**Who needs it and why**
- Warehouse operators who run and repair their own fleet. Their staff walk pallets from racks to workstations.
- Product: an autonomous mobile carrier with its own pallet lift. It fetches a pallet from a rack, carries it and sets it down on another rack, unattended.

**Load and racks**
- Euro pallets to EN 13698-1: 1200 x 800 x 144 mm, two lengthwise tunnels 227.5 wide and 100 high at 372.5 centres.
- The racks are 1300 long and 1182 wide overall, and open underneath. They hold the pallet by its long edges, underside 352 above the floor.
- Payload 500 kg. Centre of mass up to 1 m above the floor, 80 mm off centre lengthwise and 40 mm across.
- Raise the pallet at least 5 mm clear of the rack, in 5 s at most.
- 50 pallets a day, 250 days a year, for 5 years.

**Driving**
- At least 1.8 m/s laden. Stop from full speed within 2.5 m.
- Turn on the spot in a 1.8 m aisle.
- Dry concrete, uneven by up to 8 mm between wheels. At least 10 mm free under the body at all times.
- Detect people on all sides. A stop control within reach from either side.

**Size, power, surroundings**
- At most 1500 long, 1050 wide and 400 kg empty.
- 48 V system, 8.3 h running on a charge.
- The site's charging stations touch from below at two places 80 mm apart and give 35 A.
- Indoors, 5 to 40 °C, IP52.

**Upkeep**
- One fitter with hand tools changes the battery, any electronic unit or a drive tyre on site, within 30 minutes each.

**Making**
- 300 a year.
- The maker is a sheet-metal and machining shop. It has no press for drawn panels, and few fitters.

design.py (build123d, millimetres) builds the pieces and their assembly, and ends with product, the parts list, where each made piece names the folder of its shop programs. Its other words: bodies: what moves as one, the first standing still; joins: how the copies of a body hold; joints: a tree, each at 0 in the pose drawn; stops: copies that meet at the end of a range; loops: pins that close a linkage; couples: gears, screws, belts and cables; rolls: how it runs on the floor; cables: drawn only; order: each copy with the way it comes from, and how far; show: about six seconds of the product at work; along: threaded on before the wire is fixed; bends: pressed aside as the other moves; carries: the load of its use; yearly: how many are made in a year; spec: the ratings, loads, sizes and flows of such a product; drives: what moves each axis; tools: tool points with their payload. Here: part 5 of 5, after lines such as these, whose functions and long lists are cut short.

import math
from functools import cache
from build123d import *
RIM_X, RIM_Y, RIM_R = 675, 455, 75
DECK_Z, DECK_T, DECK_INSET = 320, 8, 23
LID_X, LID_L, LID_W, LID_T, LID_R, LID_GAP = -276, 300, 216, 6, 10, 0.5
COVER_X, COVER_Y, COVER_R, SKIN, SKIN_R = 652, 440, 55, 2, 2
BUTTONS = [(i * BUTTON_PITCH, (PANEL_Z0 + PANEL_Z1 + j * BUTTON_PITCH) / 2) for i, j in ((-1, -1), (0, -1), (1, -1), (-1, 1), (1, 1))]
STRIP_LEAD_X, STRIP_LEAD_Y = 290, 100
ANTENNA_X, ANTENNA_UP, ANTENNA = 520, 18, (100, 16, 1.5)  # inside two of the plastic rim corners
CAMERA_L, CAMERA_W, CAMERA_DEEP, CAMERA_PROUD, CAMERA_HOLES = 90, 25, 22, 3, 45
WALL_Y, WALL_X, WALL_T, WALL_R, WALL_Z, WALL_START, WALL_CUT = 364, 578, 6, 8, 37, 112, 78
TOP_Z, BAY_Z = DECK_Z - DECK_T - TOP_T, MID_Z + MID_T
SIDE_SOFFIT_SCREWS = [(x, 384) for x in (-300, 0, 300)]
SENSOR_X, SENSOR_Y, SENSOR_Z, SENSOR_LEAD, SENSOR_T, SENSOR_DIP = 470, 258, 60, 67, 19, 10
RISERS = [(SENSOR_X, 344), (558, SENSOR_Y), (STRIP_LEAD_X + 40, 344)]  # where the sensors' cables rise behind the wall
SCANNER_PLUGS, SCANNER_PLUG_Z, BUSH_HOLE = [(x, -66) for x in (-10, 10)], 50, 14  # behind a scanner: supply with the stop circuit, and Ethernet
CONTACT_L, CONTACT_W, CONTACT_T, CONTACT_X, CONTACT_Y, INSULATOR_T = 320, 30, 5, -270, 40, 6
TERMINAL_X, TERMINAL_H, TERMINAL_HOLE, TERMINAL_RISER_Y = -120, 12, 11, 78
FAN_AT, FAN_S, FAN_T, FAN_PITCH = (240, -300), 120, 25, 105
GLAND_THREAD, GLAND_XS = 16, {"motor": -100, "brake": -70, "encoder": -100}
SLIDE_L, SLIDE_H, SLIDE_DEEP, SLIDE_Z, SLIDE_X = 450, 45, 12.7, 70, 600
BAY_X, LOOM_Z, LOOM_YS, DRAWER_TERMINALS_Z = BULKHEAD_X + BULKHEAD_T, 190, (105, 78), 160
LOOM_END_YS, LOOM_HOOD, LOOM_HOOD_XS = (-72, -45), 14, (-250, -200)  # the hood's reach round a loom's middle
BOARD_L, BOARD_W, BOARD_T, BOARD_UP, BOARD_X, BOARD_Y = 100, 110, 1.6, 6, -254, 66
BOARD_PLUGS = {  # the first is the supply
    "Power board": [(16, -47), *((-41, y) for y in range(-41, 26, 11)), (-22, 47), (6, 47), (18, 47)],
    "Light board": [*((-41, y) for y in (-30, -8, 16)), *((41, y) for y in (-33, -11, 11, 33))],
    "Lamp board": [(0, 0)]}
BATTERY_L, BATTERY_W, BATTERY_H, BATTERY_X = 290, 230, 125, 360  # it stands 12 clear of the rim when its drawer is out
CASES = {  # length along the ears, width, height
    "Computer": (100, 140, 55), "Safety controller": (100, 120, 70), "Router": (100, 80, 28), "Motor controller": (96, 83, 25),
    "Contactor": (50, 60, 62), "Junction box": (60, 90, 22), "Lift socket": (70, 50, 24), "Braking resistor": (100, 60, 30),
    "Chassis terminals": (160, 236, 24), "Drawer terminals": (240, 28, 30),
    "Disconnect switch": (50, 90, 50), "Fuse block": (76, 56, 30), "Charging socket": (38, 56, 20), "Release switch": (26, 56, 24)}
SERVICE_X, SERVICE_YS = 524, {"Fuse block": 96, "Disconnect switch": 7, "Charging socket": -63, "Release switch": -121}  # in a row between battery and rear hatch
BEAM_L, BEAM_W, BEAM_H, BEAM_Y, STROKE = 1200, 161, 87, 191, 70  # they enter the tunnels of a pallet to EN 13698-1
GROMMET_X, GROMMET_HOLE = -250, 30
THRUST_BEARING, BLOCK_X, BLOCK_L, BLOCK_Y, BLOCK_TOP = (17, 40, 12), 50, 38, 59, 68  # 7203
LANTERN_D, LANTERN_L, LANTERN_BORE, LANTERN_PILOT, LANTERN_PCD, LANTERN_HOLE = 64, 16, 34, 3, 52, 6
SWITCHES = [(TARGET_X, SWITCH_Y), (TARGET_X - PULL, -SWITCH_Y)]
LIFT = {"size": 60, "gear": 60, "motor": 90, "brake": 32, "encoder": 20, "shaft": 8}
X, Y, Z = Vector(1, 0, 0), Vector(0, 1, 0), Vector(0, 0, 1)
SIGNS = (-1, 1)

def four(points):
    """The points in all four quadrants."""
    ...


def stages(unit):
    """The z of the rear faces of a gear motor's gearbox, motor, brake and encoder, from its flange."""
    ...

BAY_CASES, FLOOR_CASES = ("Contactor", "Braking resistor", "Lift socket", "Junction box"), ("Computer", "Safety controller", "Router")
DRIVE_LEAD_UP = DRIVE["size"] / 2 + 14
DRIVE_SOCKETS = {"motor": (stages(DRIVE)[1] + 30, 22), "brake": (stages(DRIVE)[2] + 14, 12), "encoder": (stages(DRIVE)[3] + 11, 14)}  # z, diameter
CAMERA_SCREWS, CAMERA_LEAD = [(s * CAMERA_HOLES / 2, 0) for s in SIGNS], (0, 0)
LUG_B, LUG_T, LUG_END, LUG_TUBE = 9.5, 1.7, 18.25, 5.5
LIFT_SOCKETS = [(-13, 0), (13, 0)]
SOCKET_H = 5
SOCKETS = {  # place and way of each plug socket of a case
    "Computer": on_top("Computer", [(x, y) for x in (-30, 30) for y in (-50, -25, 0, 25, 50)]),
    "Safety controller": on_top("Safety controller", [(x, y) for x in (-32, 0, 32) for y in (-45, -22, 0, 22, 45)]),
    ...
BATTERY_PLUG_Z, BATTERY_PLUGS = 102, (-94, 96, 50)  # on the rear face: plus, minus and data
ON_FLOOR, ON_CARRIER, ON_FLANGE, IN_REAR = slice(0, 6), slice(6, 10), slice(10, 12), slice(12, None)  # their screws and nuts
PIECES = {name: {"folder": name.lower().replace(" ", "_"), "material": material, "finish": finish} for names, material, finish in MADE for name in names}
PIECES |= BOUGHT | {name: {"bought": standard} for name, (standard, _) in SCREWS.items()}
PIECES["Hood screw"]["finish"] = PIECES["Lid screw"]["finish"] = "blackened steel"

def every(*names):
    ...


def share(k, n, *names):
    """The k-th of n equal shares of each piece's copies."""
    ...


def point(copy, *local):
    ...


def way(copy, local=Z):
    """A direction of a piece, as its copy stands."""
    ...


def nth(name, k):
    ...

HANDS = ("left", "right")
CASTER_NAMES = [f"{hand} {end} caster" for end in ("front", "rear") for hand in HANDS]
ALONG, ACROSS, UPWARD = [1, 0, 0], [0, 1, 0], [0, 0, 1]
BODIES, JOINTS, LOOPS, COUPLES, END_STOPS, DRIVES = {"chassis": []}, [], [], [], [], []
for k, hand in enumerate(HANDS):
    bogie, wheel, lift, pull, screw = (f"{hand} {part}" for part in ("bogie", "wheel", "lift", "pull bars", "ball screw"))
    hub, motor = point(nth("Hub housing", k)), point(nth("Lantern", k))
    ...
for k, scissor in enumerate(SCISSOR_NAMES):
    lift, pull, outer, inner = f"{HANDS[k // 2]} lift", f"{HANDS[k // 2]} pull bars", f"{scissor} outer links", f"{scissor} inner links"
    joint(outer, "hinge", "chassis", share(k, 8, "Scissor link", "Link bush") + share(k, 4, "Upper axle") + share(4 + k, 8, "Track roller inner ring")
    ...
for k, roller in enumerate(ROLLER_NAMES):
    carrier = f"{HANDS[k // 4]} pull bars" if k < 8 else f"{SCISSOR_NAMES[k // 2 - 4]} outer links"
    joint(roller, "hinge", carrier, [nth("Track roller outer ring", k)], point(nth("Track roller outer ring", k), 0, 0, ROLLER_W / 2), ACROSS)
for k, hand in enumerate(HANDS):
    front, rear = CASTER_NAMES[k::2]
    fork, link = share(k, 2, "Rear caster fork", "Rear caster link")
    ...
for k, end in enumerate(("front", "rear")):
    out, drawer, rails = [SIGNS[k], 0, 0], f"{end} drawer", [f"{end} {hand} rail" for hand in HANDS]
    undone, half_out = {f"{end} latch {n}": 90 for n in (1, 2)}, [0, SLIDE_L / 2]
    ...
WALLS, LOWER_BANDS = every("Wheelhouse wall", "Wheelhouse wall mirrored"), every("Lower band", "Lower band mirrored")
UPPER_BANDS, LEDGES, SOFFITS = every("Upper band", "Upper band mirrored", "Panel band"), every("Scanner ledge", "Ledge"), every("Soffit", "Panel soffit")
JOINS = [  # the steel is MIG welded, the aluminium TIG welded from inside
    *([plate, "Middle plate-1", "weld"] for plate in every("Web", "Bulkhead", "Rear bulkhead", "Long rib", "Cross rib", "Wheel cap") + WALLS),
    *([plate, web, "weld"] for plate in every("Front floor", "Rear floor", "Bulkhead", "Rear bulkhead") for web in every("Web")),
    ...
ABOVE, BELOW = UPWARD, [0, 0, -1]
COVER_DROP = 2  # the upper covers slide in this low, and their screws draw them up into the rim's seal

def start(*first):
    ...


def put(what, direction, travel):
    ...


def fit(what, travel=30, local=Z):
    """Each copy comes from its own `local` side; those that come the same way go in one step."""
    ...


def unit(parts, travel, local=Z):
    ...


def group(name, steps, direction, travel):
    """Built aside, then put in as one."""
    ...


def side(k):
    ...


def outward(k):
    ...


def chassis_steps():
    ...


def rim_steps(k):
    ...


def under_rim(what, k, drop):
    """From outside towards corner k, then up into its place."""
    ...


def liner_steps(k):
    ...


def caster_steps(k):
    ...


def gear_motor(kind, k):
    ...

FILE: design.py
def bogie_steps(k):
    def one(*names):
        return share(k, 2, *names)

    hand, out, inward = HANDS[k], side(k), side(1 - k)
    bearing = [share(2 * k + n, 4, "Hub bearing inner ring", "Hub bearing outer ring") for n in (0, 1)]
    axle = [*start(*one("Wheel axle")), *put(bearing[1], inward, 125), *put(one("Inner spacer"), inward, 110), *put(one("Outer spacer"), inward, 110),
            *put(bearing[0], inward, 75), *put(one("Axle circlip"), inward, 55), *put(one("Gearbox key"), ABOVE, 15)]
    hub = [*start(*one("Hub housing")), *group(f"{hand} axle", axle, inward, 135), *put(one("Hub seal"), out, 60), *put(one("Wheel key"), ABOVE, 15)]
    wheel = [*start(*one("Wheel centre")), *put(one("Tyre"), out, 60)]
    steps = [*start(*one("Bogie arm")), *put(one("Pivot boss"), out, 120), *put(one("Caster pad"), BELOW, 20), *fit(one("Pivot bush"), 35),
             *group(f"{hand} hub", hub, inward, 125), *put(gear_motor("Wheel", k), inward, 60), *fit(one("Hub bolt"), 45),
             *group(f"{hand} wheel", wheel, out, 60), *fit(one("Wheel ring"), 20), *fit(one("Wheel screw")), *caster_steps(k)]
    return [*group(f"{hand} bogie", steps, BELOW, 200), *put(one("Pivot pin"), out, 220), *put(one("Keeper"), ABOVE, 20), *fit(one("Keeper screw"), 20)]


def upper_corner_steps(k):
    button = share(k, 4, "Stop button body", "Stop button head")
    steps = [*start(SOFFITS[k]), *put(UPPER_BANDS[k], ABOVE, 20), *fit(share(k, 4, "Signal lens"), 15, -Z), *fit(share(k, 4, "Lamp board"), 15, -Z),
             *fit([nth("Stop backing", k)], 10), *unit(button, 25), *fit([nth("Stop button nut", k)], 20, -Z), *fit([nth("Stop button contacts", k)], 20, -Z)]
    if k == 3:
        panel = start("Control panel-1")
        for n in range(len(BUTTONS)):
            panel += unit(share(n, len(BUTTONS), "Push button body", "Push button cap"), 40) + fit([nth("Push button nut", n)], 35, -Z)
        steps += group("control panel", panel, ABOVE, 75) + fit(every("Panel screw"), 15)
    return [{"group": f"upper corner {k + 1}", "steps": steps}, *under_rim(f"@upper corner {k + 1}", k, COVER_DROP)]


def upper_cover_steps(name):
    return [{"put": [cover], "path": [[0, 0, -COVER_DROP], way(cover, 70 * Y)]} for cover in every(name)]


def strip_steps(kind, k):
    return fit([nth(f"{kind} LED strip", k)], 15) + fit([nth(f"{kind} diffuser", k)], 15)


def drawer_steps(k, name, contents, hatch):
    steps = [*start(f"{name}-1"), *put(share(k, 2, "Hatch standoff"), ABOVE, 20), *fit(share(k, 2, "Rail nut"), 10), *fit(share(k, 2, "Drawer rail"), 15, -Z),
             *fit(share(k, 2, "Drawer rail screw"), 15), *contents,
             *group(f"{name} hatch", hatch + strip_steps("End", k) + fit([nth("Sill seal", k)], 5, -Z), [SIGNS[k], 0, 0], 60), *fit(share(k, 2, "Hatch screw"), 15)]
    return group(name, steps, [SIGNS[k], 0, 0], SLIDE_L + 60)


def electronics_steps():
    bolts, nuts = every("Case screw"), every("Case nut")
    carrier = [*start("Carrier plate-1"), *put(every("Board standoff"), BELOW, 15), *fit(nuts[ON_CARRIER] + nuts[ON_FLANGE], 10), *put(every("Motor controller"), ABOVE, 20),
               *fit(bolts[ON_CARRIER]), *put(every("Power board", "Light board"), ABOVE, 20), *fit(every("Board screw")), *fit(every("Drawer terminals"), 20), *fit(bolts[ON_FLANGE])]
    contents = [*fit(nuts[ON_FLOOR] + every("Speaker nut"), 10), *put(every(*FLOOR_CASES, "Loudspeaker"), ABOVE, 90), *fit(bolts[ON_FLOOR] + every("Speaker screw")),
                *put(every("Carrier post"), ABOVE, 70), *fit(share(0, 2, "Post screw")), *group("carrier", carrier, ABOVE, 30), *fit(share(1, 2, "Post screw"))]
    insert = start("Camera insert-1")
    for k in (0, 1):
        insert += unit(share(k, 2, "Depth camera body", "Depth camera window"), 30) + fit(share(k, 2, "Camera screw"), 15)
    return drawer_steps(0, "Electronics drawer", contents, [*start("Front hatch-1"), *put("Light rail-1", ABOVE, 45), {"group": "cameras", "steps": insert},
                                                             {"put": ["@cameras"], "path": [[-15, 0, 0], [0, 0, 10], [-70, 0, 0]]}])


def battery_steps():
    contents = [*fit(every("Strap nut") + every("Case nut")[IN_REAR], 10), *put(every("Battery", *SERVICE_YS), ABOVE, 90),
                *put(every("Battery strap"), ABOVE, 140), *fit(every("Strap screw") + every("Case screw")[IN_REAR])]
    return drawer_steps(1, "Battery drawer", contents, start("Rear hatch-1"))


def link_steps(k, travel):
    """A link with its bushes slides onto its pins from its own side."""
    return group(f"link {k + 1}", start(nth("Scissor link", k)) + fit(share(k, 16, "Link bush"), 15), side(k % 2), travel)


def axle_steps(axle, first_roller):
    return start(axle) + [step for k in (first_roller, first_roller + 1) for step in unit(share(k, 16, "Track roller inner ring", "Track roller outer ring"), 50)]


def actuator_steps(k):
    def one(*names):
        return share(k, 2, *names)

    back = [-1, 0, 0]
    bearings = [step for n in (0, 1) for step in put(share(2 * k + n, 4, "Thrust bearing inner ring", "Thrust bearing outer ring"), back, 90)]
    # The ball nut comes on its maker's transfer sleeve, and is run from it onto the screw.
    return [*start(*one("Thrust block")), *put(one("Ball screw"), ALONG, 100), *bearings, *put(one("Lock nut"), back, 60), *fit(one("Screw key"), 15),
            *put(one("Lantern"), back, 70), *put(gear_motor("Lift", k), back, 45), *fit(one("Lantern bolt"), 70), *put(one("Nut yoke"), ALONG, 70),
            *put(one("Ball nut"), ALONG, 70), *fit(one("Nut screw"))]


def beam_steps(k):
    def one(*names):
        return share(k, 2, *names)

    hand, (front, rear) = HANDS[k], (2 * k, 2 * k + 1)
    linkage = [*start(nth("Pull bar", front)), *(step for n in (front, rear) for step in group(f"lower axle {n + 1}", axle_steps(nth("Lower axle", n), 2 * n), side(1), 30)),
               *put(nth("Pull bar", rear), side(1), 30)]
    for n in (front, rear):
        linkage += [*link_steps(8 + 2 * n, 20), *put(nth("Centre axle", n), side(1), 30), *link_steps(9 + 2 * n, 30), *fit(share(12 + n, 20, "Pin circlip"), 10), *link_steps(2 * n, 20),
                    *group(f"upper axle {n + 1}", axle_steps(nth("Upper axle", n), 8 + 2 * n), side(1), 140), *link_steps(2 * n + 1, 20),
                    *fit(share(8 + n, 20, "Pin circlip") + share(16 + n, 20, "Pin circlip"), 10)]
    linkage += group(f"{hand} actuator", actuator_steps(k), ABOVE, 70) + fit(one("Trunnion"), 20) + fit(one("Yoke screw"))
    upper = [*start(*one("Upper channel")), *fit(one("Long spacer"), 10, -Z),
             *fit(share(2 + k, 4, "Track plate"), 50), *fit(share(2 + k, 4, "Track washer")), *fit(share(2 + k, 4, "Track screw"))]
    steps = [*start(*one("Lower channel")), *fit(one("Short spacer"), 10, -Z), *put(one("Rest post", "Grommet", "End switch") + share(k, 4, "Track plate"), ABOVE, 50),
             *fit(one("Switch washer") + share(k, 4, "Track washer")),
             *fit(one("Rest post screw", "Switch screw") + share(k, 4, "Track screw")), *group(f"{hand} linkage", linkage, ABOVE, 90), *fit(one("Block screw")),
             *fit(share(k, 4, "Fixed pin"), 155), *fit(share(k, 10, "Pin circlip"), 10),
             *group(f"{hand} upper channel", upper, ABOVE, 50), *fit(share(2 + k, 4, "Fixed pin"), 155), *fit(share(2 + k, 10, "Pin circlip"), 10)]
    guard, hood = start(*one("Lift guard")) + fit(one("Guard nose"), 20, X), start(*one("Hood")) + put(one("Hood nose"), BELOW, 90)
    return [*group(f"{hand} guard", guard, ABOVE, 20), *group(f"{hand} beam", steps, ABOVE, 90), *fit(one("Beam bolt"), 110),
            *group(f"{hand} hood", hood, ABOVE, 90), *fit(one("Hood screw"), 15)]


CHARGING = [*start("Insulator-1"), *put(every("Charging contact"), BELOW, 15), *fit(every("Contact screw", "Terminal screw")), *fit(every("Contact washer"), 15),
            *fit(every("Contact nut", "Terminal post"), 25), *fit(every("Cable lug"), 15), *fit(every("Terminal nut"), 15)]
SIDE_SCREWS = len(four(SIDE_SOFFIT_SCREWS))
ORDER = [
    *chassis_steps(), *fit(every("Bogie buffer"), 25), *fit(every("Buffer nut"), 20), *fit(every("Cable bush"), 15), *fit(every("Cable gland"), 15),
    *put(every("Filter guide"), side(0), 220), *put(every("Fan"), side(0), 220), *fit(every("Fan screw"), 110), *fit(every("Vent screen"), 450), *fit(every("Screen screw"), 450),
    *bogie_steps(0), *bogie_steps(1), *caster_steps(2), *caster_steps(3), *group("charging contacts", CHARGING, BELOW, 30), *fit(every("Insulator screw"), 15),
    *put(every(*BAY_CASES, "Chassis terminals"), ABOVE, 140), *fit(every("Bay screw", "Socket screw"), 110), *fit(every("Hatch seal"), 50, Y),
    *({"put": share(k, 4, *names), "path": [way(nth("Cabinet rail", k), 20 * Z), way(nth("Cabinet rail", k), (SLIDE_L + 20) * X)]}
      for names in (("Rail shim",), ("Cabinet rail", "Middle rail"), ("Cabinet rail screw",)) for k in range(4)),
    *(step for k in range(4) for step in rim_steps(k)), *fit(every("Side rim", "End rim"), 50, Y), *fit(every("Rim standoff"), 20),
    *(step for k in range(4) for step in liner_steps(k)), *fit(every("Rim screw"), 20),
    *(step for k in range(4) for step in upper_corner_steps(k)), *upper_cover_steps("Upper end cover"), *fit(every("Soffit screw")[SIDE_SCREWS:], 20),
    *(step for k in (0, 1) for step in group(f"scanner {k + 1}", [*start(*share(k, 2, "Laser scanner body", "Laser scanner window")), *put(nth("Scanner bracket", k), BELOW, 20),
                                                                  *fit(share(k, 2, "Scanner screw"), 20)], outward(k), 150)),
    *fit(every("Bracket screw"), 20), *fit(every("Proximity sensor")), *fit(every("Sensor screw")),
    *(step for k in range(4) for step in group(f"lower corner {k + 1}", start(LOWER_BANDS[k]) + put(LEDGES[k], ABOVE, 20), outward(k), 260)), *fit(every("Cover screw"), 20),
    *electronics_steps(), *battery_steps(), *put("Deck-1", ABOVE, 20), *fit(every("Deck screw", "Small deck screw"), 20), *beam_steps(0), *beam_steps(1),
    *group("lid", start("Deck lid-1") + put(every("Lid seal", "Lid spacer"), BELOW, 10), ABOVE, 100), *fit(every("Lid screw"), 100),
    # The beams' leads are plugged into the lift sockets through the open sides, which are closed last.
    *put(every("Fan filter"), side(0), 220), *upper_cover_steps("Upper side cover"), *fit(every("Soffit screw")[:SIDE_SCREWS], 20),
    *(step for k in (0, 1) for step in group(f"{HANDS[k]} hatch", start(nth("Side hatch", k)) + strip_steps("Side", k), side(k), 90)),
    *fit(every("Latch ring"), 10), *({**fit([latch], 25)[0], "turn": {"at": point(latch), "axis": way(latch), "angle": 90}} for latch in every("Hatch latch")),
]


# ================================================================ cables
# The looms are tied to ribs and drawer walls, and the drawers' loops run in guides; ties and guides are left out
BEND = 3.4  # a cable's bend radius, in diameters


def lead(copy, *local):
    """The end of a cable: its body, and its first points away from a copy, given in that piece's coordinates."""
    return next((body for body, members in BODIES.items() if copy in members), "chassis"), [point(copy, *p) for p in local]


def plug(name, k, n=0):
    """Socket k of a case or board; n counts the copies."""
    if name in BOARD_PLUGS:
        return lead(nth(name, n), (*BOARD_PLUGS[name][k], 0 if name == "Lamp board" else BOARD_T))
    place, direction = SOCKETS[name][k]
    return lead(nth(name, n), Vector(place) + SOCKET_H * Vector(direction))


def battery(k):
    return lead("Battery-1", (BATTERY_L / 2 + SOCKET_H, BATTERY_PLUGS[k], BATTERY_PLUG_Z))


def dock(n):
    return lead(nth("Cable lug", n), (LUG_END, 0, LUG_TUBE / 2), (TERMINAL_RISER_Y - CONTACT_Y, 0, LUG_TUBE / 2))


def wheel_drive(stage, n):
    """Forward from the angled socket, and up through its gland."""
    name, (z, d) = "Wheel motor stator" if stage == "motor" else f"Wheel {stage}", DRIVE_SOCKETS[stage]
    return lead(nth(name, n), *((DRIVE_LEAD_UP, SIGNS[n] * x, z) for x in (-d / 2, GLAND_XS[stage])))


def lift_drive(k, n):
    """From the motor's rear face down through the grommet."""
    y, rear, grommet = LIFT_SOCKETS[k][0], stages(LIFT)[3] - 6, GROMMET_X - 3 - BLOCK_X + LANTERN_L
    return lead(nth("Lift encoder", n), (y, 0, rear), (y, 0, grommet), (0.4 * y, -40, grommet))


def end_switch(n):
    """Along the channel's floor, under a pull bar and through the thrust block, to the grommet."""
    (x, y), s = SWITCHES[n % 2], -SIGNS[n % 2]
    corners = [(x - 13, y, 3), (x - 25, y, 3), (x - 45, s * 37, 3), (GROMMET_X + 60, s * 37, 3), (GROMMET_X + 7, s * 4, 16)]
    return lead(nth("End switch", n), *((a - x, b - y, z) for a, b, z in corners))


def loom(name, k):
    on_chassis, on_drawer = (LOOM_END_YS[k], LID_X - LOOM_HOOD_XS[0], LOOM_Z - BAY_Z), (-LOOM_YS[k], LOOM_Z - DRAWER_TERMINALS_Z, CASES[name][2])
    return lead(nth(name, 0), on_chassis if name == "Chassis terminals" else on_drawer)


def antenna(n):
    return lead(nth("Antenna", n), (0, 4, ANTENNA[2]))


def stop(n):
    return lead(nth("Stop button contacts", n), (5, 0, -47))


def button(n):
    return lead(nth("Push button body", n), (0, 0, -30), (0, 0, -44))


def proximity(n):
    """Up along the wall, in through it, and up behind it."""
    return lead(nth("Proximity sensor", n), (0, 8, 13), (0, SENSOR_LEAD, 13), (0, SENSOR_LEAD, RISERS[0][1] - WALL_Y))


def side_strip(n):
    """It hangs in a loop behind the wall, so that the hatch comes off far enough to unplug it."""
    behind = RISERS[2][1] - WALL_Y - SKIN
    return lead(nth("Side LED strip", n), (-STRIP_LEAD_X, 0, 0), (-STRIP_LEAD_X, 0, behind), (-STRIP_LEAD_X, -100, behind), (-RISERS[2][0], -100, behind))


def end_strip(n):
    return lead(nth("End LED strip", n), (SIGNS[n] * STRIP_LEAD_Y, 0, 0))


def scanner(k, n):
    return lead(nth("Laser scanner body", n), (*SCANNER_PLUGS[k], SCANNER_PLUG_Z + SOCKET_H))


def camera(n):
    return lead(nth("Depth camera body", n), (*CAMERA_LEAD, -CAMERA_DEEP), (*CAMERA_LEAD, -CAMERA_DEEP - 16))


FAN_LEAD, SPEAKER_LEAD = lead("Fan-1", (-40, FAN_S / 2, 20)), lead("Loudspeaker-1", (-22.5, 0, 26))
ROUND_BATTERY = "/ x185 y-124 /"  # forward along its right side, across its front and back along its left
POWER, SAFETY, SIGNAL = "#d8641c rubber", "#d9b81c rubber", "black rubber"


def cable(d, finish, first, route, last):
    """Each step of the route runs along one axis to that place; a bare letter runs to the far end's, and steps joined by a comma run together, at a slant.
    The steps between two slashes are a drawer's loop, which rolls along with the middle rails."""
    ends, goal = (first[0], last[0]), last[1][-1]
    carriers = [first[0], first[0].replace("drawer", "left rail"), last[0]] if "/" in route else [first[0] if first[0] == last[0] else "chassis"]
    corners = [(carriers[0], Vector(p)) for p in first[1]]
    for carrier, steps in zip(carriers, route.split("/")):
        for step in steps.split():
            to = {word[0]: word[1:] for word in step.split(",")}
            corners.append((carrier, Vector([float(to[axis] or end) if axis in to else c for axis, c, end in zip("xyz", corners[-1][1], goal)])))
    corners += [(carriers[-1], Vector(p)) for p in last[1][-2::-1]]
    ways = [(b - a).normalized() for (_, a), (_, b) in zip(corners, corners[1:])]
    through = [(ends[0], corners[0][1], ways[0])]
    for (carrier, corner), before, after in zip(corners[1:], ways, ways[1:]):
        tangent = BEND * d * math.tan(math.radians(before.get_angle(after)) / 2)
        through += [(carrier, corner - before * tangent, before), (carrier, corner + after * tangent, after)] if tangent > 0.1 else []
    through.append((ends[1], corners[-1][1], ways[-1]))
    return {"d": d, "finish": finish, "through": [[body, [round(c, 2) for c in p], [round(c, 4) for c in w]] for body, p, w in through]}


CABLES = [
    # battery drawer: single cores of 25 mm2 from the battery, of 6 mm2 from the charging socket
    cable(11, POWER, battery(0), "x560 x,y z", plug("Disconnect switch", 1)),
    cable(11, POWER, plug("Disconnect switch", 0), "z141 x,y z", plug("Fuse block", 5)),
    cable(11, POWER, battery(1), "x z", plug("Fuse block", 4)),
    cable(5, POWER, plug("Charging socket", 0), "z102 x614 y x z", plug("Fuse block", 8)),
    cable(5, POWER, plug("Charging socket", 1), "z112 x612 y132 x y z", plug("Fuse block", 3)),
    # from the battery drawer, one above the other: plus and minus for the drives (10 mm2) and for charging (6 mm2), two cores for the electronics, and three small leads
    cable(7, POWER, plug("Fuse block", 0), f"z116 {ROUND_BATTERY} x514 z x174 y x", plug("Contactor", 1)),
    cable(7, POWER, plug("Fuse block", 1), f"z126 {ROUND_BATTERY} x504 z240 x z288 y z", plug("Chassis terminals", 14)),
    cable(5, POWER, plug("Fuse block", 6), f"z162 y124 {ROUND_BATTERY} x468 z228 y-60 y-10,z y60 x174 y210 x150,y260 y x", plug("Contactor", 1, 2)),
    cable(5, POWER, plug("Fuse block", 7), f"z146 y124 {ROUND_BATTERY} x484 z238 y x z", dock(0)),
    cable(7, POWER, plug("Fuse block", 2), f"z136 {ROUND_BATTERY} x494 z224 y z272 x z", plug("Chassis terminals", 7)),
    cable(5, SAFETY, plug("Release switch", 0), f"z112 x620 y124 z154 {ROUND_BATTERY} x476 z226 y z264 x z", plug("Chassis terminals", 0)),
    cable(3, SIGNAL, battery(2), f"x524 z171 y124 {ROUND_BATTERY} x460 z232 y z256 x z", plug("Chassis terminals", 21)),
    cable(3, SIGNAL, end_strip(1), f"x560 y124 {ROUND_BATTERY} x452 z236 y z258 x z", plug("Junction box", 3, 2)),
    # chassis: the plus cores through the contactors, and the braking resistor
    cable(7, POWER, plug("Contactor", 4), "x", plug("Contactor", 1, 1)),
    cable(7, POWER, plug("Contactor", 4, 1), "x y-90 z300 y z", plug("Chassis terminals", 8)),
    cable(5, POWER, dock(1), "z x-46 y x", plug("Contactor", 3, 2)),
    cable(8, POWER, plug("Braking resistor", 0), "y126 x z294 y z", plug("Chassis terminals", 35)),
    # chassis: motors, brakes, encoders and end switches
    cable(9, POWER, wheel_drive("motor", 0), "z276 x y z", plug("Chassis terminals", 1)),
    cable(5, SIGNAL, wheel_drive("brake", 0), "z264 y-84 x y z", plug("Chassis terminals", 9)),
    cable(6, SIGNAL, wheel_drive("encoder", 0), "z272 x-58 y x z", plug("Chassis terminals", 28)),
    cable(9, POWER, wheel_drive("motor", 1), "z276 x y z", plug("Chassis terminals", 22)),
    cable(5, SIGNAL, wheel_drive("brake", 1), "z264 y84 x y z", plug("Chassis terminals", 29)),
    cable(6, SIGNAL, wheel_drive("encoder", 1), "z280 y112 x y z", plug("Chassis terminals", 36)),
    cable(7, POWER, lift_drive(0, 0), "z270 x-198 y x z", plug("Lift socket", 5)),
    cable(4, SIGNAL, lift_drive(1, 0), "z262 y x z", plug("Lift socket", 1)),
    cable(3, SIGNAL, end_switch(0), "z258 x y z", plug("Lift socket", 3)),
    cable(3, SIGNAL, end_switch(1), "z282 y x z", plug("Lift socket", 2)),
    cable(7, POWER, plug("Lift socket", 4), "z270 y-210 x y z", plug("Chassis terminals", 18)),
    cable(6, SIGNAL, plug("Lift socket", 0), "z266 x y z", plug("Chassis terminals", 19)),
    cable(7, POWER, lift_drive(0, 1), "z270 x-198 y x z", plug("Lift socket", 4, 1)),
    cable(4, SIGNAL, lift_drive(1, 1), "z262 y x z", plug("Lift socket", 0, 1)),
    cable(3, SIGNAL, end_switch(2), "z258 x y z", plug("Lift socket", 2, 1)),
    cable(3, SIGNAL, end_switch(3), "z278 x-222 y x z", plug("Lift socket", 5, 1)),
    cable(7, POWER, plug("Lift socket", 1, 1), "z270 x y z", plug("Chassis terminals", 40)),
    cable(6, SIGNAL, plug("Lift socket", 3, 1), "z278 x y z", plug("Chassis terminals", 39)),
    # chassis: stop circuit
    cable(4, SAFETY, stop(0), "y-118 x z274 y z", plug("Chassis terminals", 6)),
    cable(4, SAFETY, stop(1), "y116 x z274 y z", plug("Chassis terminals", 38)),
    cable(4, SAFETY, stop(2), "y z274 x z", plug("Chassis terminals", 34)),
    cable(4, SAFETY, stop(3), "y-276 z278 y-136 x y z", plug("Chassis terminals", 17)),
    cable(5, SAFETY, scanner(0, 0), "z274 y x z", plug("Chassis terminals", 20)),
    cable(5, SAFETY, scanner(0, 1), "z274 y134 x y z", plug("Chassis terminals", 37)),
    cable(3, SAFETY, plug("Contactor", 5), "x0 y-216 z236 x z258 y z", plug("Chassis terminals", 2)),
    cable(3, SAFETY, plug("Contactor", 5, 1), "x-172 y-142 x y z", plug("Chassis terminals", 10)),
    cable(3, SAFETY, plug("Contactor", 5, 2), "x-190 y174 x y z", plug("Chassis terminals", 32)),
    cable(4, SAFETY, plug("Braking resistor", 1), "y140 z266 x y z", plug("Chassis terminals", 31)),
    cable(5, SAFETY, plug("Junction box", 6, 2), "z272 y-134 x y z", plug("Chassis terminals", 15)),
    # chassis: the scanners' range data, fan, antennas, lights, proximity sensors and panel buttons
    cable(5, SIGNAL, scanner(1, 0), "z282 x y z", plug("Chassis terminals", 12)),
    cable(5, SIGNAL, scanner(1, 1), "z274 y116 x y z", plug("Chassis terminals", 30)),
    cable(3, SIGNAL, FAN_LEAD, "y-206 z284 y-128 x y z", plug("Chassis terminals", 3)),
    cable(3, SIGNAL, antenna(0), "y210 z256 x y z", plug("Chassis terminals", 33)),
    cable(3, SIGNAL, antenna(1), "y-200 z242 x z264 y z", plug("Chassis terminals", 11)),
    cable(5, SIGNAL, plug("Junction box", 11), "z264 x y z", plug("Chassis terminals", 13)),
    cable(3, SIGNAL, plug("Lamp board", 0), "y-348 x-534 z268 x y z", plug("Junction box", 4)),
    cable(3, SIGNAL, plug("Lamp board", 0, 1), "x-570 y z268 x z", plug("Junction box", 2)),
    cable(3, SIGNAL, proximity(0), "z260 x-444 y x z", plug("Junction box", 8)),
    cable(3, SIGNAL, proximity(1), "z260 y x z", plug("Junction box", 3)),
    cable(5, SIGNAL, plug("Junction box", 0, 3), "z284 x y z", plug("Chassis terminals", 23)),
    cable(3, SIGNAL, plug("Lamp board", 0, 2), "y348 x534 z268 x y z", plug("Junction box", 7, 3)),
    cable(3, SIGNAL, plug("Lamp board", 0, 3), "x570 y z268 x z", plug("Junction box", 9, 3)),
    cable(3, SIGNAL, proximity(2), "z260 x444 y x z", plug("Junction box", 3, 3)),
    cable(3, SIGNAL, proximity(3), "z260 y x z", plug("Junction box", 8, 3)),
    cable(5, SIGNAL, plug("Junction box", 8, 1), "z264 y x z", plug("Chassis terminals", 41)),
    cable(3, SIGNAL, plug("Lamp board", 0, 4), "y348 x-534 z268 x y z", plug("Junction box", 7, 1)),
    cable(3, SIGNAL, plug("Lamp board", 0, 5), "x-570 y z268 x z", plug("Junction box", 1, 1)),
    cable(3, SIGNAL, proximity(4), "z260 x-444 y x z", plug("Junction box", 11, 1)),
    cable(3, SIGNAL, proximity(5), "z260 y x z", plug("Junction box", 0, 1)),
    cable(5, SIGNAL, plug("Junction box", 2, 2), "z264 y-138 x y z", plug("Chassis terminals", 16)),
    cable(3, SIGNAL, plug("Lamp board", 0, 6), "y-348 x534 z268 x y z", plug("Junction box", 4, 2)),
    cable(3, SIGNAL, plug("Lamp board", 0, 7), "x546 z284 x z260 y z", plug("Junction box", 10, 2)),
    cable(3, SIGNAL, proximity(6), "z260 x444 y x z", plug("Junction box", 0, 2)),
    cable(3, SIGNAL, proximity(7), "z260 y x z", plug("Junction box", 11, 2)),
    cable(3, SIGNAL, side_strip(0), "z254 y x z", plug("Junction box", 9)),
    cable(3, SIGNAL, side_strip(1), "z254 y x z", plug("Junction box", 2, 3)),
    cable(3, SIGNAL, button(0), "x z260 y z", plug("Junction box", 1, 2)),
    cable(3, SIGNAL, button(1), "x528 y z260 x z", plug("Junction box", 5, 2)),
    cable(3, SIGNAL, button(3), "x y z", plug("Junction box", 8, 2)),
    cable(3, SIGNAL, button(4), "y-306 z284 x z260 y z", plug("Junction box", 9, 2)),
    cable(3, SIGNAL, button(2), "y84 z258 x y z", plug("Chassis terminals", 24)),
    # the electronics drawer's looms in their sleeves, one for power and one for signals
    cable(26, POWER, loom("Drawer terminals", 0), "/ x-557 y-105 / x-420 x-320,y x", loom("Chassis terminals", 0)),
    cable(22, SIGNAL, loom("Drawer terminals", 1), "/ x-530 y-78 / x-420 x-320,y x", loom("Chassis terminals", 1)),
    # electronics drawer: plus, minus, two motors and their signals for each motor controller, and the braking resistor for the first
    cable(7, POWER, plug("Drawer terminals", 7), "x z", plug("Motor controller", 3)),
    cable(7, POWER, plug("Drawer terminals", 6), "x z", plug("Motor controller", 6)),
    cable(9, POWER, plug("Drawer terminals", 16), "x z", plug("Motor controller", 4)),
    cable(9, POWER, plug("Drawer terminals", 15), "x z", plug("Motor controller", 7)),
    cable(8, POWER, plug("Drawer terminals", 17), "x z", plug("Motor controller", 1)),
    cable(6, SIGNAL, plug("Drawer terminals", 14), "x z", plug("Motor controller", 10)),
    cable(7, POWER, plug("Drawer terminals", 2), "x z", plug("Motor controller", 3, 1)),

    cable(7, POWER, plug("Drawer terminals", 1), "x z", plug("Motor controller", 6, 1)),
    cable(7, POWER, plug("Drawer terminals", 11), "x z", plug("Motor controller", 4, 1)),
    cable(7, POWER, plug("Drawer terminals", 10), "x z", plug("Motor controller", 7, 1)),
    cable(6, SIGNAL, plug("Drawer terminals", 12), "x z", plug("Motor controller", 1, 1)),
    # the same: stop circuit and the encoders' second channels; the power board's supply, brake release, power button and fan; battery data, antennas, the scanners' range data and the four corners
    cable(7, SAFETY, plug("Drawer terminals", 4), "x y z", plug("Safety controller", 8)),
    cable(7, SAFETY, plug("Drawer terminals", 13), "x y z", plug("Safety controller", 7)),
    cable(5, SAFETY, plug("Drawer terminals", 0), "x y z", plug("Safety controller", 4)),
    cable(7, POWER, plug("Power board", 0), "z x-328 y x", plug("Drawer terminals", 5)),
    cable(5, SAFETY, plug("Power board", 8), "z120 y x z", plug("Drawer terminals", 25)),
    cable(3, SIGNAL, plug("Power board", 9), "z116 y x z", plug("Drawer terminals", 22)),
    cable(3, SIGNAL, plug("Power board", 3), "z116 x y z", plug("Drawer terminals", 24)),
    cable(3, SIGNAL, plug("Drawer terminals", 9), "x y z", plug("Computer", 4)),
    cable(3, SIGNAL, plug("Drawer terminals", 23), "z108 x-416 z x y", plug("Router", 2)),
    cable(3, SIGNAL, plug("Drawer terminals", 8), "x-244 y-144 z84 y-100 x z y", plug("Router", 1)),
    cable(4, SIGNAL, plug("Drawer terminals", 26), "z124 x-184 z y x", plug("Router", 4)),
    cable(4, SIGNAL, plug("Drawer terminals", 27), "z126 x-184 y z x", plug("Router", 5)),
    cable(5, SIGNAL, plug("Drawer terminals", 21), "z", plug("Light board", 3)),
    cable(5, SIGNAL, plug("Drawer terminals", 20), "z", plug("Light board", 4)),
    cable(5, SIGNAL, plug("Drawer terminals", 19), "z", plug("Light board", 5)),
    cable(5, SIGNAL, plug("Drawer terminals", 18), "z", plug("Light board", 6)),
    # the same: 24 V, and the line by which the computer switches off
    cable(5, SIGNAL, plug("Power board", 1), "z128 x y z", plug("Computer", 5)),
    cable(3, SIGNAL, plug("Power board", 2), "z116 x y-144 z y", plug("Router", 0)),
    cable(5, SIGNAL, plug("Power board", 4), "z141 y x z", plug("Safety controller", 5)),
    cable(4, SIGNAL, plug("Power board", 5), "z144 y z", plug("Light board", 0)),
    cable(3, SIGNAL, plug("Power board", 6), "z140 y x z", plug("Motor controller", 9)),
    cable(4, SIGNAL, plug("Power board", 7), "z140 x y z", plug("Safety controller", 10)),
    cable(3, SIGNAL, plug("Power board", 10), "z136 x y z", plug("Computer", 6)),
    # the same: safe torque off with the brakes' supply; data, sound and light
    cable(5, SAFETY, plug("Safety controller", 6), "z148 x z", plug("Motor controller", 2)),
    cable(5, SAFETY, plug("Safety controller", 9), "z144 y x z", plug("Motor controller", 2, 1)),
    cable(4, SIGNAL, plug("Motor controller", 11), "z144 y z", plug("Motor controller", 5, 1)),
    cable(3, SIGNAL, plug("Computer", 3), "z136 y x z", plug("Motor controller", 8, 1)),
    cable(4, SIGNAL, plug("Computer", 9), "z160 y x z", plug("Safety controller", 3)),
    cable(4, SIGNAL, plug("Computer", 2), "z136 y-4 z x y", plug("Router", 3)),
    cable(3, SIGNAL, plug("Light board", 1), "z128 x y z", plug("Computer", 8)),
    cable(4, SIGNAL, camera(0), "x-528 y z136 x z", plug("Computer", 0)),
    cable(4, SIGNAL, camera(1), "x-528 y z136 x z", plug("Computer", 1)),
    cable(3, SIGNAL, SPEAKER_LEAD, "x-416 z120 y x z", plug("Computer", 7)),
    cable(3, SIGNAL, end_strip(0), "x-516 z124 y60 x y z", plug("Light board", 2)),
]


PAYLOAD = 500
DOWN_AND_UP = [dict.fromkeys((f"{hand} lift" for hand in HANDS), height) for height in (0, STROKE)]
product = {
    "name": "Autonomous mobile robot with EU pallet lift",
    "yearly": 300,
    "pieces": PIECES,
    "bodies": BODIES,
    "joins": JOINS,
    "joints": JOINTS,
    "stops": END_STOPS,
    "loops": LOOPS,
    "couples": COUPLES,
    "drives": DRIVES,
    "tools": [{"on": hood, "at": point(hood, 0, 0, BEAM_H), "payload_kg": PAYLOAD / 2} for hood in every("Hood")],
    "rolls": {"along": [-1, 0, 0], "wheels": [[f"{hand} wheel", nth("Tyre", k)] for k, hand in enumerate(HANDS)]
              + [[f"{caster} wheel", wheel] for caster, wheel in zip(CASTER_NAMES, every("Caster wheel", "Rear caster wheel"))]},
    "bends": [share(k, 2, "Rear caster spring", "Rear caster link") for k in (0, 1)],
    "carries": [{"on": every("Hood"), "newtons": round(9.81 * PAYLOAD)}],
    "order": ORDER,
    # Rails; switches and fuses lie in the plus core
    #   48 V, 100 A fuse in the battery: disconnect switch and fuse block, in single cores of 25 mm2 (130 A).
    #   48 V drives, 34 A and 100 A peak, slow fuse 50 A, single cores of 10 mm2 (70 A): through contactors 1 and 2 in series to motor controller 1 (wheels) and 2 (lift).
    #   48 V charging, 35 A, a fuse of 40 A each, single cores of 6 mm2 (50 A): the charging contacts through contactor 3, and the charging socket.
    #   48 V electronics, 3.7 A, fuse 10 A, two cores of 1.5 mm2: the power board, which the panel's power button latches on and the computer switches off.
    #   24 V main, 3.4 A of 5, from the power board: computer, safety controller with scanners and coils, router, fan.
    #   24 V drive, 3.2 A of 5, from the power board: light board with lamps and sensors, the motor controllers' logic, and the four brakes (2 A, fuse 3 A) through the safety controller.
    # Drivers and inputs; all that lies outside the front drawer is reached through the terminals and the two looms
    #   Wheel motors (17 A, 50 A peak), their brakes (24 V, 0.7 A) and their encoders: motor controller 1.
    #   Its chopper turns what the battery refuses into heat in the braking resistor, from 57 V on. The resistor's thermal switch lies in series with the coils of contactors 1 and 2,
    #   so that a chopper that sticks is parted from the battery; the safety controller reads it and stays off until it is reset.
    #   Lift motors with their brakes (9 A, 13 A peak; 24 V, 0.3 A), their encoders and the four end switches: motor controller 2, through the lift sockets.
    #   Four stop buttons (two channels), the scanners' safe outputs, the other four panel buttons and the wheel encoders' second channels: safety controller.
    #   It picks the scanners' fields by speed and direction, and holds the speed to 1.8 m/s, laden or empty. The beams move only while the fields are clear.
    #   Every stop is of category 1 (SS1): the quick-stop input has the motors brake at 1.2 m/s2, or at 0.9 in reverse, along a ramp that the safety controller watches. At standstill, after 2.2 s at most,
    #   or as soon as the ramp is left, it takes torque and brake supply off both motor controllers and opens contactors 1 and 2. Only such a fault or a power failure stops on the brakes.
    #   Brake release switch, behind the rear hatch: it starts the drive rail, feeds the wheel brakes past the controllers (fuse 2 A) and opens the stop circuit.
    #   Signal lamps (white and red of each corner apart), status strips and proximity sensors (a corner's two share one input): light board, through the corners' junction boxes.
    #   The scanners' range data: Ethernet, through the router's switch to the computer.
    #   Depth cameras, loudspeaker, router with its two antennas and the battery's management: computer. Fan: power board.
    "cables": CABLES,
    "show": [{"light": True, "seconds": 0.5}, {"move": {"roll": 400}, "seconds": 1.5}, {"move": DOWN_AND_UP[1], "seconds": 2},
             {"move": {"roll": 1000}, "seconds": 1.5}, {"move": DOWN_AND_UP[0], "seconds": 1.5}],
    "spec": {"size": [2 * RIM_X, None, DECK_Z + BEAM_H], "grams": 325000, "volts": 48, "ip": 52, "run_hours": 8.3},
}
